Hand-over after the visit to the bathroom-furniture painter.

They need a floor-standing six-axis robot arm with a spray gun, to take their sprayers out of the booth. Paint is water-borne; there are no flammable solvents. Two similar plants want the same arm, so plan for 300 a year.

**Work.** It carries 20 kg at the tool flange, because heavier tools will follow the gun. Reach is 2,030 mm from the base axis to the wrist centre. It must turn through at least 270° about its base, and no axis may be slower than 100°/s. The gun must come back to the same spot within 0.5 mm.

**Gun.** A flat fan, with at least 0.4 l/min of paint of 50 mPa s. The booth supplies paint at 4 bar and air at 5 bar. If the air fails, the paint must shut off.

**Fitting in.** The booth has plinths 620 mm square and 300 mm high, each with four M20 anchors on a 340 mm square. The foot must stand wholly on the plinth. Tools mount to ISO 9409-1-50-4-M6. Supply is 220 V, 6.2 kVA; the control cabinet stands outside. Their hoist lifts 320 kg. Paint mist gets everywhere, so they ask for IP54.

**When things go wrong.** With the power off it must hold its pose. After a year switched off it must still know its position. If the controller fails at full speed, the three large axes must be stopped mechanically.

**Money.** Build cost without the cabinet should stay under 15,000 euros.

**Us.** We are a machine builder with our own machining shop. Our larger mill spans about half a metre crosswise, and 300 arms a year will not pay for permanent moulds.

**Design reasoning**

**Twenty kilograms at two metres**

The reach sets the skeleton. I put the shoulder 220 mm ahead of the base axis and 597 mm up, make the lower arm 785 mm long, and lay the forearm 180 mm above the elbow axis with 1,010 mm to the wrist centre. Stretched out, that is 220 + 785 + √(180² + 1,010²) = 2,031 mm. The flange lies 182 mm further on.

The worst standing load is at the shoulder. I estimate 42 kg for the lower arm, 32 for the elbow, 19 for tube and wrist and 10 for head and gun. With the payload, the arm held level needs 9.81 × (20 × 1.99 + 10 × 1.91 + 19 × 1.54 + 32 × 0.83 + 42 × 0.33) ≈ 1,260 N m. A 4.5 kW servo of 15 N m through a cycloidal reducer of 129:1 gives 1,550 N m continuously and 3,900 at peak. So I need no balancer. A parallel linkage would let the elbow motor sit at the shoulder, but moving its 8.5 kg back by 785 mm saves only 65 N m and adds rods and bearings.

The elbow needs about 500 N m and has 660, from a 2 kW motor with the same ratio. The base axis lifts nothing; it accelerates some 250 kg m². Its 2,400 N m peak brings that to 122°/s in about 0.2 s.

In the wrist, payload and head ask about 46 N m of axis 5, which has 63. Axis 4 sees the same 46 N m with the wrist bent, and has 135. Axis 6 has 39 N m, enough for 20 kg held 190 mm off its line. I could keep the last two motors behind the elbow and drive through nested shafts. Sitting in the wrist, though, they load axis 3 by only 29 N m, and the tube stays free for cables. Both are the same 400 W motor but for their leads, each with a size 25 strain-wave unit, which helps the cost. Axis 5 is driven along the wrist by a toothed belt; axis 6 directly.

**Iron below, aluminium above**

Mass above the shoulder costs torque; mass below it hardly does. Base, ring and turret are ductile iron. Lower arm, elbow, tube, wrist and head are A356-T6.

The lower arm is a closed box 100 mm thick and about 165 wide at its waist, with 8 mm walls. Even the full 3,900 N m would stress it to about 25 MPa there, against some 165 that the alloy bears. A welded steel box with half the wall would weigh 1.45 times as much and need stress relief before boring. A die cannot draw a core out of a closed box, and we have no money for dies anyway. So the housings are sand cast round cores, with draft, raised seats for milling, and openings where the cores run out.

The lower arm is too long for the mill and goes to the gantry router, with both seats cut in one set-up. The foot is 548 mm across, so its underside is milled in two halves. Shafts, the elbow's rings and most gun pieces come from bar, gears are hobbed and case-hardened, and flat plates are laser-cut.

**Cables through joints that turn**

A motor on the base axis itself would block the only sheltered way for cables. I stand motor 1 124 mm behind the axis and drive a hollow reducer through gears of 28 and 96 teeth. Their 0.2 mm of play at 96 mm radius is divided by 36.75, leaving 0.12 mm at full reach.

Six power cables, six encoder cables and an earth wire rise through a pipe of 44 mm bore and fill about a third of it. Some 900 mm hang free between clips, so 155° of turn twists them by 172° a metre. Four cables end at motors 1 and 2. The other eight cross the shoulder in clips, run inside the lower arm, and make a free loop at axes 2 and 3. Axis 4 is hollow too: its motor sits beside the shaft with a spur pair, and four cables pass through a sleeve to the wrist. Paint and air hoses stay outside; arm and tube have threads for their clamps.

**Stopping without the controller**

Every motor has a spring-applied brake. At the shoulder, 24 N m × 129 = 3,100 N m holds against 1,260.

Axis 1 ends on a steel pin, 138 mm from the axis, that meets a lug in the ring. Peak torque brings 17 kN, which on a 22 mm finger with 27 mm of lever is 450 MPa, against some 650 that tempered bar of this thickness bears. A crash bends the finger, and the pin is drawn out from above. Axes 2 and 3 land on polyurethane buffers. At 163°/s the loaded arm brings about 780 J; I estimate 830 J for the shoulder buffer at half its height.

For the positions, three lithium cells under a lid in the base feed the encoders: 7.2 Ah / 0.65 mA = 460 days.

**The gun**

A spring shuts the needle and pilot air opens it. Five bar on a 28 mm piston with a 10 mm rod pulls 269 N, against a spring of at most 135. The orifice is 0.8 mm wide and 5 mm long. At 0.47 l/min the paint runs at 15.6 m/s; friction takes 32 × 0.05 × 0.005 × 15.6 / 0.0008² ≈ 1.95 bar, and the rest of the 4 bar accelerates it. A ring of air atomises the paint, and two horns flatten the spray.

**Putting it together**

Axis 1 is joined upside down: the base is lowered onto the reducer in the turret and screwed from above. Then the whole stands on its foot and takes the stop pin, motor 1, reducer 2 with its motor, and the lower arm. Elbow and wrist are built on the bench. The harness is drawn in from the motors to the base before the covers close. Motors 1 to 4 unbolt from outside and motor 5 from under the wrist's covers; motor 6 comes out through the front of the head with its reducer. Nine plugs serve the grease, and a 6 mm gauge sets each axis to zero.

**Check against the brief**

- Payload: met standing still, by calculation; to be tested in motion. A 20 kg tool centred on the flange's axis may have its centre of gravity at most about 85 mm beyond the flange, or axis 5 is overloaded.
- Reach: met, 2,031 mm. Turn: met, 310°. Speed: met, 122°/s on the slowest axis.
- Return within 0.5 mm: to be tested.
- Paint: 0.47 l/min by calculation, to be tested with the fan. Shut-off when the air supply fails: met, by the spring: 95 N against the paint's 3 leave 92 for the seals' friction, once the pilot air is vented.
- Plinth and anchors: met; the foot is 548 mm across on 620, with 22 mm holes on a 340 mm square. Tool flange: met for screws, recess, dowel and outer diameter. The flange is 90 mm across, and with a plain face tools could centre only in the recess. So its rim lies 5 mm behind the face and leaves the standard's 63 mm collar, notched to clear the heads of the flange's own eight screws, which sit below the rim.
- Supply: to be tested. The motors' ratings add up to 10.6 kW, so 6.2 kVA relies on their not all working hard at once. The draw of the hardest cycle must be worked out, and the drives capped to suit.
- IP54: to be tested for forearm, wrist, motors and connectors. Missed inside the base, which is open to the plinth and through the cable pipe, so mist could reach the power contacts. It needs a gasketed plate across the foot's opening, which must also shut off the locating slot under the front, and a cable seal on the pipe that turns with the turret; this shortens the free cable, so its twist must be worked out again.
- Mass: to be weighed. The links added up one by one come to about 290 kg, against the hoist's 320.
- Holding the pose: met. Besides the shoulder's, the brakes hold 1,290 N m against 500 on axis 3, 257 against 63 on axis 4, 104 against 63 on axis 5 and 65 against 39 on axis 6. A year switched off: met with fresh cells, 460 days; part-used cells must be changed before a long stop.
- Mechanical stops: fitted on all three large axes; missed on axes 2 and 3, where they are too weak, and to be tested on axis 1. The shoulder buffer has only 6% in hand, and a failed controller may leave the drive pushing along with the arm's weight: 3,900 + 1,200 N m over 25 mm at 187 mm radius add 680 J, making 1,460. At the elbow, 1,900 + 500 N m over 15 mm at 122 mm add 295 J to the arm's 160, and a buffer there takes some 320. Both axes need larger buffers, sized for the rotors' energy as well, with lugs and anvils to match. They must be softer too: the 90 kN that the shoulder's lugs are sized for would tilt reducer 1's bearings with 90 × 187 ≈ 16,800 N m, against 7,840. For axis 1, the finger's bend must be worked out with the drive still pushing.
- Cost: not costed. Sand castings, catalogue drives and the shared wrist motor serve it, but parts and work must be added up against the 15,000 euros before release.

Some weak spots stay open. At the peak torque of axis 2, reducer 1's bearings see 3,900 + 265 ≈ 4,200 N m of tilt. They are rated for 3,920, and for 7,840 only in an emergency stop, so in normal motion the controller limits axis 2 to 3,600. That is still too much: with the arm upright, its inertia pushes the shoulder with some 2,400 N, 287 mm above the reducer's seat, making 3,600 + 265 + 690 ≈ 4,550. The limit must drop to about 3,000. The barrel has no room for a larger unit on axis 4; catalogues allow the bearing of such a unit some 850 N m of tilt, so it limits axis 3 to 1,000. That leaves some 800 at the bearing, but the peak torque of axis 1 can add about as much sideways, making some 1,100. So the controller must limit axes 1 and 3 together, to keep the bearing under 850. On a flat floor the arm could lean only 129° forward, not 140. With axes 2 and 3 both fully forward the wrist would hit the turret, which the controller forbids. As it may fail, a separate safety monitor in the cabinet cuts the torque and closes the brakes; whether the arm then stops in time has to be tested.

The model that follows doesn't yet have the plate and the cable seal of the base, nor the larger buffers with their lugs and anvils. No release without them.

design.py (build123d, millimetres) builds the pieces and their assembly, and ends with product, the parts list, where each made piece names the folder of its shop programs. Its other words: bodies: what moves as one, the first standing still; joins: how the copies of a body hold; joints: a tree, each at 0 in the pose drawn; holds_by: the pair that keeps a setting, or hand, or load; stops: copies that meet at the end of a range; couples: gears, screws, belts and cables; springs: their two ends; cables: drawn only; order: each copy with the way it comes from, and how far; show: about six seconds of the product at work; stands: false if it is held, hung or bolted down; mounted: what a wall, door or bench holds; yearly: how many are made in a year; spec: the ratings, loads, sizes and flows of such a product; drives: what moves each axis; tools: tool points with their payload; unit: two parts of one bought reducer or screw; tolerances: datums, sizes and fits that matter, by piece. Part 1 of 5:

FILE: design.py
"""Six-axis spraying arm for 20 kg, with 2,030 mm of reach to the wrist centre. It sprays water-borne paint, and is not for flammable solvents."""

import functools
import math
from typing import NamedTuple

from build123d import *


# ---------------------------------------------------------------- axes and pose
SHOULDER_X, SHOULDER_Z = 220, 597  # axis 2 from axis 1, and above the floor
ARM_LENGTH = 785  # axis 2 to axis 3
ELBOW_RISE = 180  # axis 3 to the forearm's line
FOREARM_LENGTH = 1010  # axis 3 to the wrist centre
FLANGE_X = 182  # wrist centre to the tool flange
SWING, LEAN, ROLL, PITCH, TWIST = 18, 5.7, -14, -2, -13

# ---------------------------------------------------------------- shop sizes
DRAFT = 1.2
FIT = 0.04  # a spigot is so much under its pilot bore
PRESS = 0.07  # and a pressed seat so much over it
RING_PLAY, SEAT_GRIP = 0.02, 0.01  # a housing is so much over a floating outer ring (G6), a shaft over its inner ring (k6)
LEAD_IN = 0.8
RIM_CHAMFER, EDGE_BREAK = 1, 0.4  # cast round each milled seat, and milled on other edges that a hand meets
DOWEL_D, DOWEL_LENGTH = 6, 16
GAUGE = 6  # width of the slots and holes that take the gauge which sets each axis to zero
CORD, THIN_CORD = 2, 1.5
GLANDS = {CORD: (2.7, 1.5), THIN_CORD: (2, 1.1)}  # grooves of O-rings in a face, by cord: width, depth
PITCHES = {2.5: 0.45, 3: 0.5, 4: 0.7, 5: 0.8, 6: 1, 8: 1.25, 10: 1.5, 12: 1.75}
CLEARANCE = {3: 3.4, 4: 4.5, 5: 5.5, 6: 6.6, 8: 9, 10: 11, 12: 13.5}  # ISO 273
HEADS = {3: (5.5, 2.5), 4: (7, 3), 5: (8.5, 4), 6: (10, 5), 8: (13, 6), 10: (16, 8), 12: (18, 10)}  # ISO 4762: head, key
HUB_WASHERS = {8: (8.4, 16, 1.6), 10: (10.5, 20, 2), 12: (13, 24, 2.5)}  # ISO 7089, 300 HV, by thread: bore, diameter, thickness
KEYS = {14: (5, 2), 24: (8, 3), 32: (10, 3)}  # DIN 6885 by shaft: width, height over the shaft

UP, DOWN = Rot(0, 0, 0), Rot(180, 0, 0)  # each turns z to that side of a link
FRONT, REAR = Rot(0, 90, 0), Rot(0, -90, 0)
NEAR, FAR = Rot(90, 0, 0), Rot(-90, 0, 0)
CENTRE = [(0, 0)]


def polar(radius, angle):
    return radius * math.cos(math.radians(angle)), radius * math.sin(math.radians(angle))


def circle(count, diameter, start=0):
    """The spots of a bolt circle."""
    return [polar(diameter / 2, start + 360 * k / count) for k in range(count)]


def clusters(count, diameter, step):
    """Three groups of bolts between the crankshafts of a cycloidal reducer."""
    return [polar(diameter / 2, middle + step * (k - (count - 1) / 2)) for middle in (30, 150, 270) for k in range(count)]


def grid(xs, ys):
    return [(x, y) for x in xs for y in ys]


def stepped(*run):
    """The corners (diameter, z) of a stepped shaft or bore, from z, diameter, z, diameter, ..., z."""
    return [(run[k], z) for k in range(1, len(run), 2) for z in (run[k - 1], run[k + 1])]


class Round(NamedTuple):
    """A body of revolution about z: the corners of its outside and of its bore. Square outer edges are chamfered."""

    outside: list
    inside: list = ()
    edge: float = 0.5

    def contours(self):
        inside = list(self.inside) or [(0, self.outside[0][1]), (0, self.outside[-1][1])]
        return self.broken([inside[0], *self.outside, inside[-1]], 1), self.broken([self.outside[0], *inside, self.outside[-1]], -1)

    def broken(self, path, side):
        corners = []
        for (d0, z0), (d, z), (d1, z1) in zip(path, path[1:], path[2:]):
            before, after = Vector((d - d0) / 2, z - z0), Vector((d1 - d) / 2, z1 - z)
            if d and self.edge and abs(before.dot(after)) < 1e-6 and side * before.cross(after).Z > 0:
                size = min(self.edge, 0.4 * before.length, 0.4 * after.length)
                corners += [(d + 2 * v.X, z + v.Y) for v in (before.normalized() * -size, after.normalized() * size)]
            else:
                corners.append((d, z))
        return corners

    def section(self):
        outside, inside = self.contours()
        with BuildSketch(Plane.XZ) as half:
            Polygon(*[(d / 2, z) for d, z in dict.fromkeys(outside + inside[::-1])], align=None)
        return half.sketch


class Holes(NamedTuple):
    """Like holes in one face. The z of place points out of the face; kind is drill, tap, ream, bore or pocket."""

    place: Location
    spots: list
    d: float
    depth: float
    kind: str = "drill"
    through: bool = False
    sink: tuple = ()  # counterbore: diameter, depth
    pitch: float = 0
    drilled: float = 0  # depth of the hole drilled for a tap or a reamer

    @property
    def core(self):
        return round(self.d - (0.2 if self.kind == "ream" else self.pitch) + 1e-3, 1)

    def seats(self):
        """Where the heads of the screws bear."""
        return [self.place * Pos(x, y, -self.sink[1] if self.sink else 0) for x, y in self.spots]

    def cutter(self):
        floor = -self.depth - 0.5 * self.through
        corners = stepped(-self.drilled, self.core, floor) if self.drilled > self.depth else []
        if self.sink:
            corners += stepped(floor, self.d, -self.sink[1], self.sink[0], 0.5)
        elif self.kind == "bore":
            corners += [(self.d, floor), (self.d, -LEAD_IN), (self.d + 2 * LEAD_IN + 1, 0.5)]
        else:
            corners += stepped(floor, self.d, 0.5)
        with BuildPart() as tool:
            revolve(Round(corners, edge=0).section(), Axis.Z)
        return tool.part


def tapped(place, spots, d, depth, through=False, pitch=0, drilled=0):
    pitch = pitch or PITCHES[d]
    return Holes(place, spots, d, depth, "tap", through, (), pitch, drilled or (depth if through else depth + 3 * pitch))


def passing(place, spots, thread, depth, sink=0):
    """Clearance holes for cap screws, counterbored so deep."""
    return Holes(place, spots, CLEARANCE[thread], depth, "drill", True, (HEADS[thread][0] + 1, sink) if sink else ())


def bored(place, d, depth, through=False):
    return Holes(place, CENTRE, d, depth, "bore", through)


def dowel_seat(place, spot, depth=DOWEL_LENGTH / 2):
    return Holes(place, [spot], DOWEL_D, depth, "ream", drilled=depth + 0.6)


def dowel_hole(place, spot, depth=DOWEL_LENGTH / 2 + 1):
    return Holes(place, [spot], DOWEL_D + 0.2, depth)


def grease_port(place, depth):
    """For a taper plug DIN 906, M10 x 1, which seals in its thread and needs no milled seat."""
    return tapped(place, CENTRE, 10, depth, True, pitch=1) if depth < 15 else tapped(place, CENTRE, 10, 11, pitch=1, drilled=depth)


def gauge_hole(place):
    return Holes(place, CENTRE, GAUGE, GAUGE, "ream", drilled=GAUGE + 0.6)


class Notch(NamedTuple):
    """A slot for the zero gauge. Its round end lies at place, whose z points out of the face, and it runs out along x."""

    place: Location
    length: float
    depth: float


class Groove(NamedTuple):
    """The groove of an O-ring of that bore, in the face at place."""

    bore: float
    place: Location
    cord: float = CORD

    @property
    def width(self):
        return GLANDS[self.cord][0]

    @property
    def depth(self):
        return GLANDS[self.cord][1]

    def on(self, frame):
        return self._replace(place=frame * self.place)


def z_at(z):
    return Pos(0, 0, z)


def radial(face, radius, angle):
    """A place on a face, its x pointing away from the middle."""
    return face * Rot(0, 0, angle) * Pos(radius, 0)


def on_rim(centre, radius, angle, heading):
    """The seat of a cable clip on a drafted rim. The cables cross the rim at a heading of 90 or -90, and follow it at 180."""
    return centre * Rot(0, 90 - angle, 0) * z_at(radius - centre.position.Y * math.tan(math.radians(DRAFT))) * Rot(-DRAFT, 0, 0) * Rot(0, 0, heading)


class Gear(NamedTuple):
    """Spur teeth."""

    module: float
    teeth: int  # hardened as hobbed, not ground
    z0: float
    z1: float
    backlash: float = 0.1

    @property
    def tip(self):
        return self.module * (self.teeth + 2)


class Motor(NamedTuple):
    """A servo with brake and encoder: shaft along +z from the flange face. Sockets: (plug, place), z out of the casing."""

    frame: float
    length: float
    flange: float
    pilot: float
    bolt_circle: float
    bolt: int
    shaft: int
    shoulder: float
    shaft_end: float
    end_screw: int
    cap: tuple
    sockets: tuple
    leads: tuple = ()  # places of flying leads

    @property
    def spots(self):
        return circle(4, self.bolt_circle, 45)

    @property
    def holes(self):
        return passing(z_at(-self.flange) * DOWN, self.spots, self.bolt, self.flange)

    @property
    def end_hole(self):
        return tapped(z_at(self.shaft_end), CENTRE, self.end_screw, 2.4 * self.end_screw)


class Cycloidal(NamedTuple):
    """A cycloidal reducer along +z: its flange bears at z = 0, its spigot points to -z."""

    spigot: float
    spigot_length: float
    flange: float
    flange_thickness: float
    body: float
    body_end: float
    carrier: float
    face: float
    case_spots: list
    case_bolt: int
    output_bolts: list  # (spots, thread)
    seal: float  # bore of the O-ring in the carrier's face

    @property
    def case_holes(self):
        return passing(z_at(self.flange_thickness), self.case_spots, self.case_bolt, self.flange_thickness)

    @property
    def output_holes(self):
        return [tapped(z_at(self.face), spots, d, 2.2 * d) for spots, d in self.output_bolts]

    @property
    def case_groove(self):
        return Groove(self.spigot + 3, DOWN)

    @property
    def carrier_groove(self):
        return Groove(self.seal, z_at(self.face))


# ---------------------------------------------------------------- motors: IEC flanges; shaft ends as ordered for the arm, with DIN 6885 keys
PLUGS = {  # diameter, length, coupling thread; no power plug fits an encoder's socket
    "Power plug": (40, 45, 32),
    "Large power plug": (50, 50, 40),
    "Encoder plug": (28, 22, 20),
    "Small power plug": (20, 14, 16),
    "Small encoder plug": (16, 14, 12),
}
MOTOR_1 = Motor(155, 163, 18, 130, 165, 10, 32, 41, 94, 12, (105, 41), (("Power plug", Pos(-77.5, 0, -104) * REAR), ("Encoder plug", Pos(-53, 0, -187) * REAR)))
MOTOR_2 = Motor(155, 256, 18, 130, 165, 10, 32, 8, 58, 12, (105, 37), (("Large power plug", Pos(0, -77.5, -200) * NEAR), ("Encoder plug", Pos(0, -53, -275) * NEAR)))
MOTOR_3 = Motor(120, 220, 12, 110, 130, 8, 24, 8, 50, 8, (), (("Power plug", Pos(0, 60, -125) * FAR), ("Encoder plug", Pos(0, 60, -198) * FAR)))
MOTOR_4 = Motor(75, 155, 8, 60, 75, 5, 14, 23, 57, 5, (), (("Small power plug", Pos(-37.5, 0, -79) * REAR), ("Small encoder plug", Pos(-37.5, 0, -143) * REAR)))
MOTOR_5 = Motor(60, 128, 7, 50, 70, 5, 14, 20, 35, 5, (), (("Small power plug", Pos(0, -13, -128) * DOWN), ("Small encoder plug", Pos(0, 13, -128) * DOWN)))
LEAD_GROMMET = 5
MOTOR_6 = MOTOR_5._replace(sockets=(), leads=[place for _, place in MOTOR_5.sockets])  # its leads end under the side cover

REDUCER_1 = Cycloidal(199, 21, 250, 22, 199, 44, 170, 52, circle(16, 233, 11.25), 10, [(circle(12, 135, 15), 12)], 100)
REDUCER_2 = Cycloidal(246, 22, 294, 22, 250, 72, 220, 90, circle(16, 272), 12, [(clusters(5, 196, 13), 10), (clusters(2, 150, 20), 12)], 211)
REDUCER_3 = Cycloidal(152, 18, 190, 18, 160, 46, 138, 56, circle(16, 175), 8, [(clusters(5, 118, 17) + clusters(2, 84, 30), 8)], 129)
RATIO_1, RATIO_2, RATIO_3, RATIO_4, RATIO_5, RATIO_6 = 36.75, 129, 129, 50, 80, 50

# ---------------------------------------------------------------- base
FOOT_T, FOOT_R, FOOT_CORNER = 22, 274, (240, 150)
CONE_FOOT_R, CONE_TOP_R, NECK_Z, BASE_TOP, RING_D = 250, 129, 232, 242, 316
BAND_R, BAND_TOP = 245, 31  # the cone stands on a short upright band
BASE_WALL, BASE_MOUTH_R, BASE_CEILING, BASE_PILOT = 8, 234, 228, 180
SCOOP_R, SCOOP_AT = 100, 275
BOX_X, BOX_Z, BOX_SIZE, BOX_MOUTH = -243, 124, (200, 162), (140, 104)
BOX_FACE = Pos(BOX_X, 0, BOX_Z) * REAR  # its x points up
NOTCH = (20, 12, 228)  # locating slot under the front: width, height, centre of its round end
RING_SPOTS, RING_DOWEL, RING_BOSS = circle(8, 292, 22.5), (0, 112), 3
PLATE_SPOTS = grid((-48, 0, 48), (-80, 80))
ANCHORS = Holes(z_at(FOOT_T + 1), grid((-170, 170), (-170, 170)), 22, FOOT_T + 1, through=True, sink=(40, 3))  # for M20
FLOOR_DOWELS = Holes(DOWN, [(0, -262), (0, 262)], 10, FOOT_T, "ream", True)
ANCHOR_SEATS = Holes(z_at(FOOT_T), ANCHORS.spots, ANCHORS.sink[0], ANCHORS.sink[1] - 1)
EARTH = tapped(Pos(-218, -104, 90) * NEAR, CENTRE, 8, 14, through=True)
EARTH_LUG = (20, 20, 18)  # on the sill of the box: width, height, length; its face is milled and left bare
EARTH_LUG_THREAD = tapped(BOX_FACE * Pos((EARTH_LUG[1] - BOX_MOUTH[1]) / 2, 0, -12), CENTRE, 6, EARTH_LUG[2], True)
BASE_BORE = bored(z_at(BASE_TOP), BASE_PILOT, BASE_TOP - BASE_CEILING, True)
BASE_TOP_HOLES = [tapped(z_at(BASE_TOP), RING_SPOTS, 10, BASE_TOP - NECK_Z + RING_BOSS, True), dowel_seat(z_at(BASE_TOP), RING_DOWEL)]
BASE_BOX_HOLES = tapped(BOX_FACE, PLATE_SPOTS, 5, 11)
BASE_CLIP, PIPE_CLIP, JOINT_CLIP, LEAD_CLIP = 30, 26, 22, 18  # cushioned clips, each as wide as the bundle that it grips
CLIP_WIDTH, CLIP_TAB, POST_LENGTH = 15, 2, 60
BASE_CLIP_THREAD = tapped(Pos(178, 0, 100) * DOWN * Rot(0, 0, 90), CENTRE, 6, 12)  # under a rib inside the cone
BASE_CLIP_RIB = (16, 50, 60)  # width, depth, height

# The backup cells lie under a lid in the roof of the box, in a trough that parts them from the power contacts
LID_SEAT, LID_SIZE, LID_T, LID_SPOTS = Pos(-204, 0, 206) * Rot(0, 0, 180), (54, 166), 4, grid((-15, 15), (-76, 76))
FOAM_T, FOAM_GAP = 2, 1.4
TROUGH_SIZE, TROUGH_CORNER, TROUGH_DEPTH, TROUGH_WALL = (42, 138), 7.5, 28, 6
TROUGH_FLOOR = LID_SEAT * z_at(-TROUGH_DEPTH)
SPACER_LENGTH, SPACER_STUD, BOARD_SIZE, BOARD_T = 8, 6, (38, 134), 1.6
BOARD_SPOTS = grid((-14, 14), (-63, 63))
BOARD_SOCKETS = grid((-14, -5), (-23, -31, -39))  # JST PH, one for each encoder
LEAD_WAY_AT, BUSH = (-9.5, -53), (7, 10, 14)  # the encoders' leads go down through board and floor; their bush: bore, seat, collar
CELL_D, CELL_LENGTH, CELL_SPOTS = 14.5, 50.5, [(-9, 30), (9, 30), (9, -30)]  # ER14505
LID_HOLES, LID_THREADS = passing(z_at(LID_T), LID_SPOTS, 4, LID_T), tapped(LID_SEAT, LID_SPOTS, 4, 9)
TROUGH_HOLES = [tapped(TROUGH_FLOOR, BOARD_SPOTS, 3, TROUGH_WALL, True), Holes(TROUGH_FLOOR, [LEAD_WAY_AT], BUSH[1], TROUGH_WALL, through=True)]
BOARD_HOLES = [Holes(z_at(BOARD_T), BOARD_SPOTS, 3.2, BOARD_T, through=True), Holes(z_at(BOARD_T), [LEAD_WAY_AT], 8, BOARD_T, through=True)]

# The connector plate and what it carries are drawn in the frame of BOX_FACE.
GASKET_T, GASKET_GAP, PLATE_T, PLATE_SIZE = 1, 0.85, 5, (136, 178)
CONNECTOR_AT, CONNECTOR_CUTOUT, CONNECTOR_SPOTS = (-30, 30), (86, 35), grid((-51.5, 51.5), (-16, 16))  # size 16B bulkhead housing
INSERT_DEPTH = 18
EARTH_STUD, TERMINAL_T = (-25, -60), 1
TOOTHED_WASHER = (6.4, 11, 0.7)  # DIN 6798 A
PLATE_HOLES = passing(z_at(PLATE_T), PLATE_SPOTS, 5, PLATE_T)
PLATE_THREADS = [
    tapped(z_at(PLATE_T), [(x, y + at) for at in CONNECTOR_AT for x, y in CONNECTOR_SPOTS], 4, PLATE_T, True),
    tapped(z_at(PLATE_T), [EARTH_STUD], 4, PLATE_T, True),
]
CONNECTOR_HOLES = passing(z_at(5), CONNECTOR_SPOTS, 4, 5)

# ---------------------------------------------------------------- axis 1
TURRET_Z = 310
CARRIER_1_Z, RING_UNDER, RING_SPIGOT = TURRET_Z - REDUCER_1.face, BASE_TOP - 6, BASE_PILOT - 0.1
PIPE_D, PIPE_BORE, PIPE_SEAT, PIPE_TOP, PIPE_FLARE = 50, 44, 52, 442, 6
RING_WELL = [(258, CARRIER_1_Z + 3), (266, CARRIER_1_Z + 8), (299, CARRIER_1_Z + 8), (305, CARRIER_1_Z + 11), (307, TURRET_Z - 2)]  # as cast
SUMP_D, SUMP_Z = 90, CARRIER_1_Z - 3  # the lowest grease of axis 1 runs to the drain here
RING = Round(
    stepped(RING_UNDER, RING_SPIGOT, BASE_TOP, RING_D, TURRET_Z - 2),
    stepped(RING_UNDER, PIPE_SEAT, SUMP_Z, SUMP_D, CARRIER_1_Z, REDUCER_1.carrier, CARRIER_1_Z + 3) + RING_WELL,
    LEAD_IN,
)
# The drive's peak torque (17 kN) stresses the finger to 450 MPa, and a crash at full speed (520 J) bends it by 22 degrees.
# A set screw holds the pin, which is drawn out from above by its M8 thread to be looked at or changed
STOP_LUG = (17, 128, 286)  # half angle, inner radius, top
STOP_PIN_R, STOP_PIN_D, STOP_PIN_PLAY, STOP_PIN_ENDS, STOP_BOSS_D = 138, 44, 0.06, (270, 402), 60
STOP_FINGER_D, STOP_SLEEVE, STOP_SLEEVE_GRIP = 22, (16, 24, 10), 0.3  # sleeve: bore, diameter, length
STOP_SCREW_Z, STOP_SCREW_LENGTH, STOP_GROOVE = 373, 16, (38, 12)  # groove: floor, width
STOP_PIN = Round(
    stepped(STOP_PIN_ENDS[0], STOP_SLEEVE[0] + STOP_SLEEVE_GRIP, STOP_PIN_ENDS[0] + STOP_SLEEVE[2], STOP_FINGER_D, TURRET_Z - 3)
    + [(STOP_FINGER_D + 3, TURRET_Z)]
    + stepped(TURRET_Z, STOP_PIN_D - STOP_PIN_PLAY, STOP_PIN_ENDS[1]),
    edge=LEAD_IN,
)
STOP_PIN_THREAD = tapped(z_at(STOP_PIN_ENDS[1]), CENTRE, 8, 16)
RING_BOLTS = passing(z_at(TURRET_Z - 2), RING_SPOTS, 10, TURRET_Z - 2 - BASE_TOP, sink=50)
RING_CARRIER_BOLTS = passing(z_at(RING_UNDER) * DOWN, REDUCER_1.output_bolts[0][0], 12, CARRIER_1_Z - RING_UNDER)
CARRIER_1_DOWEL = (-70, 0)
RING_DOWEL_HOLES = [dowel_hole(z_at(BASE_TOP) * DOWN, (RING_DOWEL[0], -RING_DOWEL[1])), dowel_hole(z_at(CARRIER_1_Z), CARRIER_1_DOWEL)]
RING_DRAIN = grease_port(Pos(-38, 0, RING_UNDER) * DOWN, SUMP_Z - RING_UNDER + 0.5)  # reached through the connector box
ZERO_1_ANGLE = 30
RING_ZERO = Notch(radial(z_at(TURRET_Z - 2), RING_D / 2 - 12, ZERO_1_ANGLE), 16, 5)
PIPE = Round(  # both mouths are flared, so that the cables meet no edge
    stepped(RING_UNDER - PIPE_FLARE, 58, RING_UNDER, PIPE_SEAT + PRESS, SUMP_Z, PIPE_D, PIPE_TOP),
    [(PIPE_BORE + 3, RING_UNDER - PIPE_FLARE), *stepped(RING_UNDER, PIPE_BORE, PIPE_TOP - PIPE_FLARE), (PIPE_BORE + 3, PIPE_TOP)],
    LEAD_IN,
)

CENTRE_TEETH, PINION_1_TEETH = Gear(2, 96, 366, 386), Gear(2, 28, 73, 95)
MOTOR_1_X, MOTOR_1_Z = -CENTRE_TEETH.module * (CENTRE_TEETH.teeth + PINION_1_TEETH.teeth) / 2, 459
BEARING_1, BEARING_1_Z = (65, 85, 10), 389  # 61813; its outer ring floats, as the reducer locates the gear
SEAL_1, SEAL_1_Z = (PIPE_D, 65, 8), 402
CENTRE_PILOT, CENTRE_SPOTS = 70, circle(6, 88)
CENTRE_GEAR = Round(
    stepped(CENTRE_TEETH.z0, CENTRE_TEETH.tip, CENTRE_TEETH.z1, 71, BEARING_1_Z, BEARING_1[0] + SEAT_GRIP, BEARING_1_Z + BEARING_1[2]),
    stepped(CENTRE_TEETH.z0, CENTRE_PILOT, CENTRE_TEETH.z0 + 5, 55, BEARING_1_Z + BEARING_1[2]),
)
CENTRE_BOLTS = passing(z_at(CENTRE_TEETH.z1), CENTRE_SPOTS, 6, 20, sink=7)
CENTRE_WINDOWS = Holes(z_at(CENTRE_TEETH.z1), circle(6, 142, 30), 25, 20, through=True)
CENTRE_THREADS = tapped(z_at(CENTRE_TEETH.z0), CENTRE_SPOTS, 6, 14)
PINION_1 = Round(stepped(MOTOR_1.shoulder, 48, PINION_1_TEETH.z0, PINION_1_TEETH.tip, PINION_1_TEETH.z1), stepped(MOTOR_1.shoulder, MOTOR_1.shaft, PINION_1_TEETH.z1))

# ---------------------------------------------------------------- turret
CASE_R, LOBE_R, LOBE_X, CASE_TOP, CASE_WALL = 170, 143, -94, 405, 8
RIB_OUT, RIB_IN, RIB_REAR, WEB_X = 100, 88, -153, 50
RIB_LINE = [(-160, 414), (-130, 462), (-57, 514), (5, 570)]
NEAR_RIB_TOP, FAR_RIB_TOP = (35, 640), (100, 698)
RIB_EYE = (0, 497, 52)  # x, z, diameter; the far eye passes the cables of motor 2
SHOULDER_R, SHOULDER_T, SEAT_2_R, SEAT_2_Y, MOTOR_2_Y = 158, 42, 150, -4, 52
MOTOR_1_SEAT, MOTOR_2_SEAT = 162, 186
MOTOR_1_ROOM, MOTOR_1_DECK = (MOTOR_1.pilot + 6, 152, 20), 28  # cored out under the seat: length, width, corner; the iron left for its threads
BEARING_BOSS_D, BEARING_BOSS_TOP, SEAL_BOSS_D, SEAL_BOSS_TOP = 104, 412, 78, 431  # 10 mm of iron round and over the bearing's seat
SIDE_PAD_X, SIDE_PAD_Y, SIDE_PAD_Z, SIDE_PAD_PITCH = 73, 163, 360, 42
WEB_POCKET = [(40, -62), (76, -62), (128, -8), (76, 62), (40, 62)]
TURRET_UNDER, MOTOR_1_FACE = z_at(TURRET_Z) * DOWN, Pos(MOTOR_1_X, 0, MOTOR_1_Z)
SEAT_2, MOTOR_2_FACE = Pos(SHOULDER_X, SEAT_2_Y, SHOULDER_Z) * NEAR, Pos(SHOULDER_X, MOTOR_2_Y, SHOULDER_Z) * FAR
TURRET_UNDER_BORES = [
    bored(TURRET_UNDER, REDUCER_1.spigot, 26, True),
    bored(z_at(BEARING_1_Z) * DOWN, BEARING_1[1] + RING_PLAY, SEAL_1_Z - BEARING_1_Z),
    bored(z_at(SEAL_1_Z) * DOWN, SEAL_1[1], SEAL_1[2]),
    Holes(TURRET_UNDER * Pos(0, STOP_PIN_R), CENTRE, STOP_PIN_D, CASE_TOP - TURRET_Z, "pocket", True),
]
TURRET_UNDER_HOLES = tapped(TURRET_UNDER, REDUCER_1.case_spots, 10, 15.5, drilled=18)
TURRET_TOP_HOLES = [bored(MOTOR_1_FACE, MOTOR_1.pilot, 14, True), tapped(MOTOR_1_FACE, MOTOR_1.spots, 10, 20)]
TURRET_NEAR_HOLES = [bored(SEAT_2, REDUCER_2.spigot, REDUCER_2.spigot_length + 2), tapped(SEAT_2, REDUCER_2.case_spots, 12, 26, drilled=SHOULDER_T - SEAT_2_Y + 0.5)]
TURRET_FAR_HOLES = [bored(MOTOR_2_FACE, MOTOR_2.pilot, 32, True), tapped(MOTOR_2_FACE, MOTOR_2.spots, 10, 20, drilled=22.5)]
MOTOR_1_GROOVE, MOTOR_2_GROOVE = Groove(MOTOR_1.pilot + 5, MOTOR_1_FACE), Groove(MOTOR_2.pilot + 5, MOTOR_2_FACE)
TURRET_ZEROS = [Notch(radial(TURRET_UNDER, RING_D / 2, -ZERO_1_ANGLE), 18, 3), Notch(radial(SEAT_2, SEAT_2_R + 1, 0), 12, 10)]  # of axes 1 and 2
PIPE_CLIP_THREAD = tapped(Pos(PIPE_CLIP / 2 + 3, PIPE_CLIP / 2 + 12, 540) * REAR * Rot(0, 0, 180), CENTRE, 6, 12)  # holds the cables over the middle of the pipe
LEAD_POST_THREAD = tapped(Pos(22, 64, 424), CENTRE, 6, 12)  # for the clip of motor 2's cables
SHOULDER_CLIP_THREADS = [  # the last at the middle of the range of axis 2
    tapped(on_rim(Pos(SHOULDER_X, y, SHOULDER_Z), SHOULDER_R, angle, heading), CENTRE, 6, 12) for y, angle, heading in ((14, 132, 180), (14, 86, 180), (24, 56, -90))
]
TURRET_PAD_HOLES = [
    tapped(Pos(0, side * SIDE_PAD_Y, SIDE_PAD_Z) * way, grid((-SIDE_PAD_X, SIDE_PAD_X), (-SIDE_PAD_PITCH / 2, SIDE_PAD_PITCH / 2)), 8, 9) for side, way in ((-1, NEAR), (1, FAR))
]
STOP_SCREW_THREAD = tapped(Pos(0, -CASE_R - 2, STOP_SCREW_Z) * NEAR, CENTRE, 10, CASE_R + 3 - STOP_PIN_R - STOP_PIN_D / 2, True)
TURRET_PORTS = [
    grease_port(Pos(0, CASE_R + 2, STOP_SCREW_Z) * FAR, 12),
    grease_port(Pos(LOBE_X - LOBE_R - 2, 0, 353) * REAR, 12),
    grease_port(Pos(SHOULDER_X + 108, SHOULDER_T, SHOULDER_Z) * FAR, 26),
]

# ---------------------------------------------------------------- lower arm: z along it from axis 2
ARM_FOOT_R, ARM_HEAD_R, ARM_FLANK_R = 128, 85, 4500
ARM_MID_Y, ARM_T, ARM_EDGE_R, ARM_WALL = -160, 100, 24, 8
ARM_IN, ARM_OUT = ARM_MID_Y + ARM_T / 2, ARM_MID_Y - ARM_T / 2
SEAT_3_Y, MOTOR_3_Y = -42, 36
HUB_PILOT = 5
WINDOW_AT, WINDOW_SIZE, ENTRY_SIZE = (288, 555), (87, 37), (120, 58, 17)  # cable ways in the inner wall, size 16B
WINDOWS = [Pos(0, ARM_IN, z) * FAR * Rot(0, 0, 90) for z in WINDOW_AT]
ARM_EARTH_THREAD = tapped(Pos(-48, ARM_IN + 5, WINDOW_AT[0] + 34) * FAR * Rot(0, 0, 90), CENTRE, 6, ARM_WALL + 5, True)  # on a bare milled pad
CLAMP_PAD = (-97, 360)  # for the user's hoses, on the rear edge: x, z


class Buffer(NamedTuple):
    """A round polyurethane buffer on a stud as long as its thread is wide, and the y at which its axis lies."""

    d: float
    height: float
    thread: int
    y: float

    def seat(self, spot, facing, turned=0, lean=DRAFT):
        """Where it stands so as to land square on an anvil at spot (x, z) that faces that way, with the arm turned so far."""
        return Rot(0, -turned, 0) * Pos(spot[0], self.y, spot[1]) * Rot(0, 90 - facing, 0) * z_at(self.height) * Rot(180 + lean, 0, 0)

    def hole(self, seat):
        return tapped(seat, CENTRE, self.thread, self.thread + 3)


# End stops of axes 2 and 3, three degrees past both ends of each range: a lug at each end of the arm, and buffers between it and two anvils.
# At full speed with 20 kg, the arm brings 780 J about axis 2 and 160 J about axis 3, besides what the rotors and a failed controller add.
# Squeezed to half their height, the buffers take 830 and 320 J. Lugs and anvils are sized for blows of 90 and 35 kN
RANGE_2, RANGE_3, OVERRUN = (-65, 140), (-110, 75), 3
BUFFER_2, BUFFER_3 = Buffer(50, 50, 10, -79), Buffer(40, 30, 8, -70)
REAR_STOP_R, REAR_STOP_ANGLE, REAR_STOP_ROOTS = 187, 165, (-48, -74)  # from axis 2: the anvil on the near rib; where it and its leg begin
FRONT_STOP_R, FRONT_STOP_ANGLE = 176, -85  # the tip of the buffer on the gear case's spur
ELBOW_R = 103
LUG_ANGLE, LUG_R, LUG_WIDTH, LUG_ROOT = 28, (104, 140), 32, 46  # the anvil at the front of the elbow housing
REAR_LUG_R, REAR_LUG_ANGLE, REAR_LUG_FACING, REAR_LUG_TOP = 126, 142, 210, 105  # and the one behind, which stays below the rear cover
LUG_FACE = tuple(Vector(sum(LUG_R) / 2, -LUG_WIDTH / 2).rotate(Axis.Z, LUG_ANGLE))[:2]
SPUR_SEAT = Pos(SHOULDER_X, 0, SHOULDER_Z) * BUFFER_2.seat(polar(FRONT_STOP_R, FRONT_STOP_ANGLE), FRONT_STOP_ANGLE - 90, lean=-DRAFT)
SHOULDER_LUG_FACES = [  # the seat of the rear buffer, and the face that meets the buffer on the spur
    BUFFER_2.seat(polar(REAR_STOP_R, REAR_STOP_ANGLE), REAR_STOP_ANGLE - 90, RANGE_2[0] - OVERRUN),
    BUFFER_2._replace(height=0).seat(polar(FRONT_STOP_R, FRONT_STOP_ANGLE), FRONT_STOP_ANGLE + 90, RANGE_2[1] + OVERRUN),
]
ELBOW_LUG_FACES = [
    z_at(ARM_LENGTH) * BUFFER_3.seat(polar(REAR_LUG_R, REAR_LUG_ANGLE), REAR_LUG_FACING, OVERRUN - RANGE_3[0]),
    z_at(ARM_LENGTH) * BUFFER_3.seat(LUG_FACE, LUG_ANGLE - 90, -OVERRUN - RANGE_3[1]),
]
ARM_LUGS, LUG_PAD = [(BUFFER_2, SHOULDER_LUG_FACES), (BUFFER_3, ELBOW_LUG_FACES)], 26
BUFFER_THREADS, SPUR_THREAD = [BUFFER_2.hole(SHOULDER_LUG_FACES[0]), *map(BUFFER_3.hole, ELBOW_LUG_FACES)], BUFFER_2.hole(SPUR_SEAT)


class Hub(NamedTuple):
    """An end of the lower arm: the seat for a reducer's carrier, and the recess for the screws."""

    z: float
    reducer: Cycloidal
    seat_y: float
    floor: float
    recess: float
    mouth: tuple  # half axes of the recess at the outer face, and its shift along the arm
    relief: float
    dowel: tuple
    zero_angle: float

    @property
    def seat(self):
        return Pos(0, self.seat_y, self.z) * FAR

    @property
    def floor_place(self):
        return Pos(0, self.seat_y - self.floor, self.z) * NEAR

    @property
    def pilot(self):
        return bored(self.seat * z_at(HUB_PILOT), self.reducer.carrier, HUB_PILOT)

    @property
    def floor_face(self):
        """Milled flat for the hardened washers, which keep the pressure on the casting under 180 MPa."""
        return Holes(self.floor_place * z_at(2), CENTRE, 2 * self.recess, 2, "pocket")

    @property
    def bolts(self):
        return [passing(self.floor_place, spots, d, self.floor) for spots, d in self.reducer.output_bolts]

    @property
    def dish(self):
        return Holes(self.floor_place, CENTRE, 2 * self.relief - 6, 2, "pocket")

    @property
    def port(self):
        return grease_port(self.floor_place * z_at(-self.dish.depth), self.floor - self.dish.depth - 10)

    @property
    def dowel_hole(self):
        return dowel_hole(self.seat, (self.dowel[0], -self.dowel[1]))

    @property
    def zero(self):
        return Notch(radial(self.seat * z_at(HUB_PILOT), self.reducer.carrier / 2 + 6, -self.zero_angle), 10, HUB_PILOT)


HUBS = [
    Hub(0, REDUCER_2, SEAT_2_Y - REDUCER_2.face, 28, 109, (113, 131, 18), 62, polar(96, 230), 0),
    Hub(ARM_LENGTH, REDUCER_3, SEAT_3_Y - REDUCER_3.face, 22, 68, (71, 82, -10), 33, polar(58, 218), -45),
]
ARM_CLAMP_HOLES = tapped(Pos(CLAMP_PAD[0], ARM_MID_Y, CLAMP_PAD[1]) * REAR, [(-15, 0), (15, 0)], 6, 16, True)
ARM_ENTRY_HOLES = [tapped(place, CONNECTOR_SPOTS, 4, ARM_WALL, True) for place in WINDOWS]
ENTRY_BOLTS = passing(z_at(ENTRY_SIZE[2]), CONNECTOR_SPOTS, 4, ENTRY_SIZE[2])

# ---------------------------------------------------------------- elbow housing and axis 4
ELBOW_NEAR, ELBOW_FAR, MOTOR_3_SEAT = -38, 22, 126
BARREL_D, BARREL_LENGTH, BARREL_WALL, BARREL_PILOT = 170, 132, 8, 140
BARREL = z_at(ELBOW_RISE) * FRONT  # z along the forearm, x down
WHEEL_4_TEETH, PINION_4_TEETH = Gear(1.5, 74, 25, 40), Gear(1.5, 36, 40, 58)
MOTOR_4_ANGLE, MOTOR_4_X = 54, -17
MOTOR_4_AT = polar(WHEEL_4_TEETH.module * (WHEEL_4_TEETH.teeth + PINION_4_TEETH.teeth) / 2, MOTOR_4_ANGLE)
BULGE_R, BULGE_LENGTH, REAR_WALL = 55, 82, 21
# A 61810 locates the drive shaft both ways: its outer ring lies between the cover's spigot and a snap ring, its inner ring between a shoulder
# and another. The shaft's front end centres in the wave generator's own bearing; 0.1 mm off line tilts it by two minutes
BEARING_4, BEARING_4_Z = (50, 65, 7), 10
BEARING_4_END = BEARING_4_Z + BEARING_4[2]
SNAP_T, SNAP_WIDTH, SNAP_GROOVE, SNAP_DEPTH = 1.5, 2.3, 1.6, 0.6  # SB 65 and SW 50: thickness, radial width, and width and depth of their grooves
BORE_GROOVE_D, SHAFT_GROOVE_D = BEARING_4[1] + 2 * SNAP_DEPTH, BEARING_4[0] - 2 * SNAP_DEPTH
ZERO_PAD = Pos(119, BARREL_D / 2 + 6, ELBOW_RISE) * FAR
TOP_BOSSES, TOP_BOSS_Z = grid((21, 112), (-30, 30)), ELBOW_RISE + 91
SEAT_3, MOTOR_3_FACE = Pos(0, SEAT_3_Y, 0) * NEAR, Pos(0, MOTOR_3_Y, 0) * FAR
COVER_PILOT, COVER_T, COVER_FLAT = BEARING_4[1], 9, (72, 26)
COVER_SPOTS = [polar(74, angle) for angle in (120, 165, 210, 255, 300)] + [(MOTOR_4_AT[0], MOTOR_4_AT[1] + 46.5)]
COVER_DOWEL, COVER_DOWEL_DEPTH, SEAT_RISE = polar(72, 232), 11, 3
ADAPTER_SPOTS, REDUCER_4_SPOTS = circle(12, 156, 15), circle(12, 156)


def flipped(spots):
    """The same spots, seen from the other side."""
    return [(x, -y) for x, y in spots]


ELBOW_NEAR_HOLES = [bored(SEAT_3, REDUCER_3.spigot, REDUCER_3.spigot_length + 2), tapped(SEAT_3, REDUCER_3.case_spots, 8, 20)]
ELBOW_FAR_HOLES = [bored(MOTOR_3_FACE, MOTOR_3.pilot, 24, True), tapped(MOTOR_3_FACE, MOTOR_3.spots, 8, 15, drilled=17)]
ELBOW_FRONT_HOLES = [bored(BARREL * z_at(BARREL_LENGTH), BARREL_PILOT, 22, True), tapped(BARREL * z_at(BARREL_LENGTH), ADAPTER_SPOTS, 6, 13)]
ELBOW_REAR_HOLES = [
    bored(BARREL * DOWN, COVER_PILOT, REAR_WALL, True),
    Holes(BARREL * DOWN, flipped([MOTOR_4_AT]), 62, REAR_WALL, "pocket", True),
    tapped(BARREL * DOWN, flipped(COVER_SPOTS), 5, 9.5),
    dowel_seat(BARREL * DOWN, flipped([COVER_DOWEL])[0], COVER_DOWEL_DEPTH),
]
ELBOW_FRONT_GROOVE = Groove(BARREL_PILOT + 3, BARREL * z_at(BARREL_LENGTH))
ELBOW_REAR_GROOVES = [Groove(COVER_PILOT + 4, BARREL * DOWN), Groove(65, BARREL * Pos(*MOTOR_4_AT) * DOWN)]
MOTOR_3_GROOVE = Groove(MOTOR_3.pilot + 3.5, MOTOR_3_FACE, THIN_CORD)
ELBOW_ZEROS = [Notch(radial(SEAT_3, REDUCER_3.flange / 2 + 4, HUBS[1].zero_angle), 10, 10), Notch(ZERO_PAD * Pos(-2, 0), 14, 5)]  # of axes 3 and 4
ELBOW_CLIP_THREADS = [  # the first at the middle of the range of axis 3
    tapped(on_rim(Pos(0, y, 0), ELBOW_R, angle, heading), CENTRE, 6, 12) for y, angle, heading in ((11, -121, 90), (8, 184, 180))
]
ELBOW_TOP_HOLES = tapped(z_at(TOP_BOSS_Z), TOP_BOSSES, 8, 9)
ELBOW_PORTS = [grease_port(Pos(x, -BARREL_D / 2 - 2, ELBOW_RISE) * NEAR, 12.5) for x in (29, 96)] + [grease_port(Pos(0, 0, -ELBOW_R - 2) * DOWN, 35)]

# From here to the wrist, z runs along the forearm from axis 3.
SLEEVE_D, SLEEVE_BORE = 40, 32
SEAL_4_REAR, SEAL_4_REAR_Z = (SLEEVE_D, 52, 7), -2
COVER_BOSS_END, SLEEVE_REAR = BEARING_4_Z, SEAL_4_REAR_Z - 1.5
COVER_BOLTS = passing(z_at(-COVER_T) * DOWN, flipped(COVER_SPOTS), 5, COVER_T, sink=1)
COVER_OUTER_HOLES = [
    tapped(z_at(MOTOR_4_X) * DOWN, CENTRE, 32, 12, True, pitch=1.5),  # EN 60423 M32
    bored(Pos(*MOTOR_4_AT, MOTOR_4_X) * DOWN, MOTOR_4.pilot, -MOTOR_4_X, True),
    tapped(Pos(*MOTOR_4_AT, MOTOR_4_X) * DOWN, MOTOR_4.spots, 5, 10),
]
COVER_INNER_HOLES = [
    Holes(z_at(COVER_BOSS_END), CENTRE, COVER_PILOT - 5, COVER_BOSS_END - SEAL_4_REAR_Z - SEAL_4_REAR[2], "pocket"),
    bored(z_at(SEAL_4_REAR_Z + SEAL_4_REAR[2]), SEAL_4_REAR[1], SEAL_4_REAR[2]),
    Holes(z_at(SEAL_4_REAR_Z), CENTRE, 44, 3, "pocket"),
    dowel_hole(UP, COVER_DOWEL, DOWEL_LENGTH - COVER_DOWEL_DEPTH + 0.5),
]
MOTOR_4_GROOVE = Groove(MOTOR_4.pilot + 3.5, COVER_OUTER_HOLES[1].place, THIN_CORD)
CASE_4, CASE_4_PILOT, SEAL_RING_END, OUTPUT_4_D, OUTPUT_4_FACE = (160, 204), 140, 236, 125, 241
INPUT_4_FACE, INPUT_4_PILOT, INPUT_4_SPOTS = 140, 56, circle(6, 73)
SEAL_4, WHEEL_4_BORE, CASE_4_SPIGOT = (OUTPUT_4_D, 140, 10), 57, 4
CASE_4_GROOVES = [Groove(130, z_at(CASE_4[0] - CASE_4_SPIGOT) * DOWN), Groove(CASE_4_PILOT + 3, z_at(CASE_4[1]))]
ADAPTER = Round(
    stepped(BARREL_LENGTH - 5, BARREL_PILOT - FIT, BARREL_LENGTH, BARREL_D, CASE_4[0]),
    stepped(BARREL_LENGTH - 5, 124, CASE_4[0] - CASE_4_SPIGOT - 0.1, CASE_4_PILOT, CASE_4[0]),
    LEAD_IN,
)
ADAPTER_BOLTS = passing(z_at(CASE_4[0]), ADAPTER_SPOTS, 6, CASE_4[0] - BARREL_LENGTH, sink=14)
ADAPTER_THREADS = tapped(z_at(CASE_4[0]), REDUCER_4_SPOTS, 6, 16)
SEAL_RING = Round(stepped(CASE_4[1], 168, SEAL_RING_END), stepped(CASE_4[1], CASE_4_PILOT, CASE_4[1] + 5, 130, SEAL_RING_END - SEAL_4[2], SEAL_4[1], SEAL_RING_END), LEAD_IN)
SEAL_RING_BOLTS = passing(z_at(SEAL_RING_END), REDUCER_4_SPOTS, 6, SEAL_RING_END - CASE_4[1])
DRIVE_SHAFT = Round(
    stepped(BEARING_4_Z - 3.5, BEARING_4[0] + SEAT_GRIP, BEARING_4_END, 54, WHEEL_4_TEETH.z0, WHEEL_4_BORE + PRESS, WHEEL_4_TEETH.z1, 61, INPUT_4_FACE - 8, 84, INPUT_4_FACE),
    stepped(BEARING_4_Z - 3.5, 44, INPUT_4_FACE - 4, INPUT_4_PILOT, INPUT_4_FACE),
)
DRIVE_SHAFT_BOLTS = passing(z_at(INPUT_4_FACE - 8) * DOWN, INPUT_4_SPOTS, 5, 8)
INPUT_4_THREADS = tapped(z_at(INPUT_4_FACE) * DOWN, INPUT_4_SPOTS, 5, 10)
WHEEL_4 = Round(stepped(WHEEL_4_TEETH.z0, WHEEL_4_TEETH.tip, WHEEL_4_TEETH.z1), stepped(WHEEL_4_TEETH.z0, WHEEL_4_BORE, WHEEL_4_TEETH.z1))
WHEEL_4_WAYS = Holes(z_at(WHEEL_4_TEETH.z1), INPUT_4_SPOTS, 7, WHEEL_4_TEETH.z1 - WHEEL_4_TEETH.z0, through=True)  # for the driver of the shaft's screws
PINION_4 = Round(stepped(MOTOR_4.shoulder, 28, PINION_4_TEETH.z0, PINION_4_TEETH.tip, PINION_4_TEETH.z1), stepped(MOTOR_4.shoulder, MOTOR_4.shaft, PINION_4_TEETH.z1))
SLEEVE_SEAT, SLEEVE_SEAT_D = (221, 233), 42
SLEEVE = Round(stepped(SLEEVE_REAR, SLEEVE_D, SLEEVE_SEAT[0], SLEEVE_SEAT_D + PRESS, SLEEVE_SEAT[1], 44, SLEEVE_SEAT[1] + 3), stepped(SLEEVE_REAR, SLEEVE_BORE, SLEEVE_SEAT[1] + 3))

# ---------------------------------------------------------------- forearm tube
TUBE_D, TUBE_BORE, TUBE_SPIGOT, TUBE_END = 90, 74, 90, 720
TUBE_REAR_FLANGE, TUBE_FRONT_FLANGE = (130, 15), (146, 18)
TUBE_NECKS = (290, 663)
TUBE_INNER_FACES = OUTPUT_4_FACE + TUBE_REAR_FLANGE[1], TUBE_END - TUBE_FRONT_FLANGE[1]
TUBE_SHANK = stepped(TUBE_INNER_FACES[0], 99, TUBE_INNER_FACES[0] + 4) + stepped(TUBE_NECKS[0], TUBE_D, TUBE_NECKS[1]) + stepped(TUBE_INNER_FACES[1] - 4, 105, TUBE_INNER_FACES[1])
TUBE = Round(
    stepped(OUTPUT_4_FACE - 4, TUBE_SPIGOT - FIT, OUTPUT_4_FACE, TUBE_REAR_FLANGE[0], TUBE_INNER_FACES[0])
    + TUBE_SHANK
    + stepped(TUBE_INNER_FACES[1], TUBE_FRONT_FLANGE[0], TUBE_END, TUBE_SPIGOT - FIT, TUBE_END + 5),
    edge=LEAD_IN,
)
TUBE_BOSS_AT, TUBE_BOSS = (358, 628), (38, 24, 76)  # for hose clamps: below the axis, diameter, length
TUBE_REAR_SPOTS, TUBE_FRONT_SPOTS = circle(12, 112, 15), circle(8, 124, 22.5)
TUBE_REAR_DOWEL, TUBE_FRONT_DOWEL = (-56, 0), (-62, 0)
TUBE_REAR_BOLTS = passing(z_at(TUBE_INNER_FACES[0]), TUBE_REAR_SPOTS, 6, TUBE_REAR_FLANGE[1])
TUBE_FRONT_BOLTS = passing(z_at(TUBE_INNER_FACES[1]) * DOWN, TUBE_FRONT_SPOTS, 8, TUBE_FRONT_FLANGE[1])
TUBE_DOWEL_HOLES = [dowel_hole(z_at(OUTPUT_4_FACE) * DOWN, TUBE_REAR_DOWEL), dowel_hole(z_at(TUBE_END), TUBE_FRONT_DOWEL)]
TUBE_CLAMP_HOLES = [tapped(Pos(TUBE_BOSS[0] + 2, side * TUBE_BOSS[2] / 2, z) * way, CENTRE, 6, 9) for z in TUBE_BOSS_AT for side, way in ((-1, NEAR), (1, FAR))]
TUBE_ZERO = gauge_hole(Pos(0, TUBE_REAR_FLANGE[0] / 2, OUTPUT_4_FACE + TUBE_REAR_FLANGE[1] / 2) * FAR)
OUTPUT_4_HOLES = [tapped(z_at(OUTPUT_4_FACE), TUBE_REAR_SPOTS, 6, 13), dowel_seat(z_at(OUTPUT_4_FACE), TUBE_REAR_DOWEL)]

# ---------------------------------------------------------------- wrist: origin at the wrist centre
WRIST_REAR, WRIST_FLANGE_T = TUBE_END - FOREARM_LENGTH, 23
OVAL_R, OVAL_SPAN, CHEEK_IN, CHEEK_OUT, FORK_ROOT = 75, 190, 67, 88, -104
WRIST_ROWS = [(-268, 140, 140, 69), (-240, 154, 132, 50), (-205, 166, 126, 28), (-150, 168, 120, 16), (-60, 168, 110, 14)]  # x, width, height, corner
WRIST_WINDOW = (-176, 108, 76)  # x, length, height
COUPLING_LENGTH, COUPLING_SPOTS = 56, [(-180, -45), (-180, 45)]  # of motor 6's leads, and the screws of their clips beside the far window
BELT_COVER_H, SIDE_COVER_H, OVAL_WALL = 51, 23, 4.5
OVAL_SCREW_R = 67
OVAL_SPOTS = [(x + dx, dy) for x, middle in ((0, 0), (-OVAL_SPAN, 180)) for dx, dy in (polar(OVAL_SCREW_R, middle + a) for a in (-90, -30, 30, 90))]
OVAL_SPOTS += grid([-OVAL_SPAN / 2], (-OVAL_SCREW_R, OVAL_SCREW_R))
NEAR_CHEEK, FAR_CHEEK, WRIST_FACE = Pos(0, -CHEEK_OUT, 0) * NEAR, Pos(0, CHEEK_OUT, 0) * FAR, Pos(WRIST_REAR, 0, 0) * FRONT * DOWN
WAVE_FLANGE, WAVE_BODY, WAVE_CIRCLE = 107, 86, 95
BEARING_5, BEARING_5_Y = (70, 90, 10), 71  # 61814; its outer ring floats, as the reducer locates the head
# Its inner ring lies between the trunnion's collar and a snap ring SW 70: thickness, radial width, and width and floor of the groove
SNAP_5_T, SNAP_5_WIDTH, SNAP_5_GROOVE, TRUNNION_GROOVE_D = 2, 2.8, 2.2, 68.2
MOTOR_PLATE, MOTOR_PLATE_T, MOTOR_PLATE_SPOTS = (76, 112), 5, grid((-16, 24), (-47, 47))
WRIST_NEAR_HOLES = [
    bored(NEAR_CHEEK, WAVE_BODY, CHEEK_OUT - CHEEK_IN, True),
    tapped(NEAR_CHEEK, circle(10, WAVE_CIRCLE), 5, 12),
    tapped(NEAR_CHEEK * Pos(-OVAL_SPAN, 0), MOTOR_PLATE_SPOTS, 5, 13),
    tapped(NEAR_CHEEK, OVAL_SPOTS, 4, 9),
]
WRIST_FAR_HOLES = [bored(FAR_CHEEK, BEARING_5[1] + RING_PLAY, CHEEK_OUT - CHEEK_IN, True), tapped(FAR_CHEEK, OVAL_SPOTS, 4, 9), tapped(FAR_CHEEK, COUPLING_SPOTS, 6, 12)]
WRIST_ZERO = gauge_hole(Pos(OVAL_R, -(CHEEK_IN + CHEEK_OUT) / 2, 0) * FRONT)
WRIST_REAR_HOLES = [bored(WRIST_FACE, TUBE_SPIGOT, 6), tapped(WRIST_FACE, TUBE_FRONT_SPOTS, 8, 19), dowel_seat(WRIST_FACE, TUBE_FRONT_DOWEL)]
MOTOR_PLATE_THREADS = tapped(z_at(MOTOR_PLATE_T), MOTOR_5.spots, 5, MOTOR_PLATE_T, True)
BELT_PITCH, PULLEY_TEETH, BELT_WIDTH, BELT_BACK = 5, 30, 9, 1.7  # HTD 5M
PULLEY_D, PULLEY_GROOVE = PULLEY_TEETH * BELT_PITCH / math.pi - 1.14, (3.2, 2.2)  # groove: width, depth
PULLEY_LENGTH, PULLEY_FLANGE = 16, 3
PULLEY = Round(stepped(0, 54, PULLEY_FLANGE, PULLEY_D, PULLEY_LENGTH), stepped(0, MOTOR_5.shaft, PULLEY_LENGTH), 0.4)
CASE_5_BOLTS = passing(z_at(10), circle(10, WAVE_CIRCLE), 5, 10)


def oval_bolts(height):
    return passing(z_at(height), OVAL_SPOTS, 4, height, sink=height - 5)


# ---------------------------------------------------------------- head: origin at the wrist centre, x to the tool
HEAD_R, HEAD_REAR, HEAD_FRONT, HEAD_HUB_R, HEAD_SIDE, HEAD_WALL = 63, -88, 100, 66, 64, 8
HEAD_HUB_WALL = 19
HEAD_PILOT, OUTPUT_5_D, OUTPUT_5_Y, OUTPUT_5_SPOTS = 84, 63, -61, circle(8, 38, 22.5)
TRUNNION_PILOT, TRUNNION_SPOTS = 52, circle(6, 61, 30)
HEAD_NEAR, HEAD_FAR, HEAD_FACE = Pos(0, -HEAD_SIDE, 0) * NEAR, Pos(0, HEAD_SIDE, 0) * FAR, Pos(HEAD_FRONT, 0, 0) * FRONT
REDUCER_6_SPOTS = circle(8, WAVE_CIRCLE, 22.5)
OUTPUT_5_PILOT = 26  # bored in line with the trunnion's seat
HEAD_RECESS = Holes(HEAD_NEAR, CENTRE, OUTPUT_5_D + 1, HEAD_SIDE + OUTPUT_5_Y, "pocket")
HEAD_NEAR_BORE = bored(Pos(0, OUTPUT_5_Y, 0) * NEAR, OUTPUT_5_PILOT, 13, True)
HEAD_ZERO = Notch(Pos(HEAD_FRONT - 18, -HEAD_R, 0) * NEAR, 22, 4)  # of axes 5 and 6
HEAD_BOLTS = passing(Pos(0, OUTPUT_5_Y + 13, 0) * FAR, OUTPUT_5_SPOTS, 6, 13)
HEAD_SPOT_FACE = Holes(Pos(0, OUTPUT_5_Y + 18, 0) * FAR, CENTRE, 50, 5, "spot")
HEAD_FAR_HOLES = [bored(HEAD_FAR, TRUNNION_PILOT, 20, True), tapped(HEAD_FAR, TRUNNION_SPOTS, 4, 10)]
HEAD_FRONT_HOLES = [bored(HEAD_FACE, HEAD_PILOT, 22, True), tapped(HEAD_FACE, REDUCER_6_SPOTS, 5, 14)]
OUTPUT_5_THREADS = tapped(z_at(-OUTPUT_5_Y - CHEEK_OUT) * DOWN, OUTPUT_5_SPOTS, 6, 14)
TRUNNION_END = BEARING_5_Y + BEARING_5[2] + 5
TRUNNION = Round(stepped(HEAD_SIDE - 4, TRUNNION_PILOT - FIT, HEAD_SIDE, BEARING_5[0] + SEAT_GRIP, TRUNNION_END - 5, 75, TRUNNION_END), stepped(HEAD_SIDE - 4, 44, TRUNNION_END))
TRUNNION_BOLTS = passing(z_at(TRUNNION_END), TRUNNION_SPOTS, 4, TRUNNION_END - HEAD_SIDE)

# From here to the nozzle, z runs along axis 6 from the wrist centre.
MOTOR_6_Z, CASE_6, CASE_6_PILOT, CAP_END, OUTPUT_6_D, OUTPUT_6_FACE = HEAD_FRONT - 4, (128, 140), 67, 158, 76, 166
MOTOR_FLANGE = Round(
    stepped(MOTOR_6_Z, HEAD_PILOT - FIT, HEAD_FRONT, 120, 117, WAVE_FLANGE, CASE_6[0]), stepped(MOTOR_6_Z, MOTOR_6.pilot, CASE_6[0] - 5, CASE_6_PILOT, CASE_6[0]), LEAD_IN
)
MOTOR_FLANGE_HOLES = [passing(z_at(CASE_6[0]), REDUCER_6_SPOTS, 5, CASE_6[0] - HEAD_FRONT), tapped(z_at(MOTOR_6_Z) * DOWN, MOTOR_6.spots, 5, 11)]
MOTOR_6_GROOVE = Groove(MOTOR_6.pilot + 3, z_at(MOTOR_6_Z) * DOWN, THIN_CORD)
CASE_6_GROOVE, OUTPUT_6_GROOVE = Groove(CASE_6_PILOT + 3, z_at(CASE_6[0]) * DOWN), Groove(40, z_at(OUTPUT_6_FACE))
REDUCER_CAP = Round(stepped(CASE_6[1], 104, CAP_END), stepped(CASE_6[1], WAVE_BODY, CAP_END))
REDUCER_CAP_BOLTS = passing(z_at(CAP_END), REDUCER_6_SPOTS, 5, CAP_END - CASE_6[1])
OUTPUT_6_SPOTS = circle(8, 66, 22.5)
OUTPUT_6_THREADS = tapped(z_at(OUTPUT_6_FACE), OUTPUT_6_SPOTS, 5, 9)
ISO_CIRCLE, ISO_RECESS, ISO_COLLAR, TOOL_D = 50, 31.5, 63, 90  # ISO 9409-1-50-4-M6
TOOL_RIM = FLANGE_X - 5  # set back behind the collar; the heads of the flange's own screws lie below it
ISO_SPOTS, ISO_DOWEL = circle(4, ISO_CIRCLE, 45), (-ISO_CIRCLE / 2, 0)
TOOL_FLANGE = Round(stepped(OUTPUT_6_FACE - 2, TOOL_D, TOOL_RIM, ISO_COLLAR, FLANGE_X), stepped(OUTPUT_6_FACE - 2, OUTPUT_6_D, OUTPUT_6_FACE, 0, FLANGE_X - 6, ISO_RECESS, FLANGE_X))
TOOL_FLANGE_BOLTS = passing(z_at(FLANGE_X), OUTPUT_6_SPOTS, 5, FLANGE_X - OUTPUT_6_FACE, sink=FLANGE_X - TOOL_RIM + 6)
TOOL_FLANGE_HOLES = [tapped(z_at(FLANGE_X), ISO_SPOTS, 6, 10), dowel_seat(z_at(FLANGE_X), ISO_DOWEL)]
TOOL_ZERO = gauge_hole(Pos(0, -TOOL_D / 2, (OUTPUT_6_FACE - 2 + TOOL_RIM) / 2) * NEAR)

# ---------------------------------------------------------------- spray gun
# Pilot air at 5 bar pulls the needle with 270 N against a spring of 95 to 135 N. At 4 bar the orifice passes 0.47 l/min of paint of
# 50 mPa s (8.7 g/s), and the booth's regulator sets less. At 5 bar a ring of air round it (5.5 g/s) atomises the paint, and two horns
# with a supply of their own (4 g/s) flatten the spray to a fan. Between the paint's packing and the air's O-ring, a weep hole shows leaks.
BLOCK, BLOCK_SIZE, BLOCK_CORNER, BLOCK_TAPER, BLOCK_SPOTS = (217, 274), 84, 7, 16, circle(4, 72, 45)
CYLINDER_D, CYLINDER_END, PISTON_Z, STROKE, ROD_D, ROD_END, WEEP_Z = 28, 236, (222, 230), 3, 10, 248, 254
NEEDLE_D, NEEDLE_STUD, NEEDLE_WAY, NEEDLE_SEAT, ORIFICE = 3, 2.5, 3.2, 330, 0.8
SEAT_ANGLE, SEAT_MOUTH, NEEDLE_END = 60, 5, 0.6  # point and seat are one cone, both hardened; the point stays inside it when open
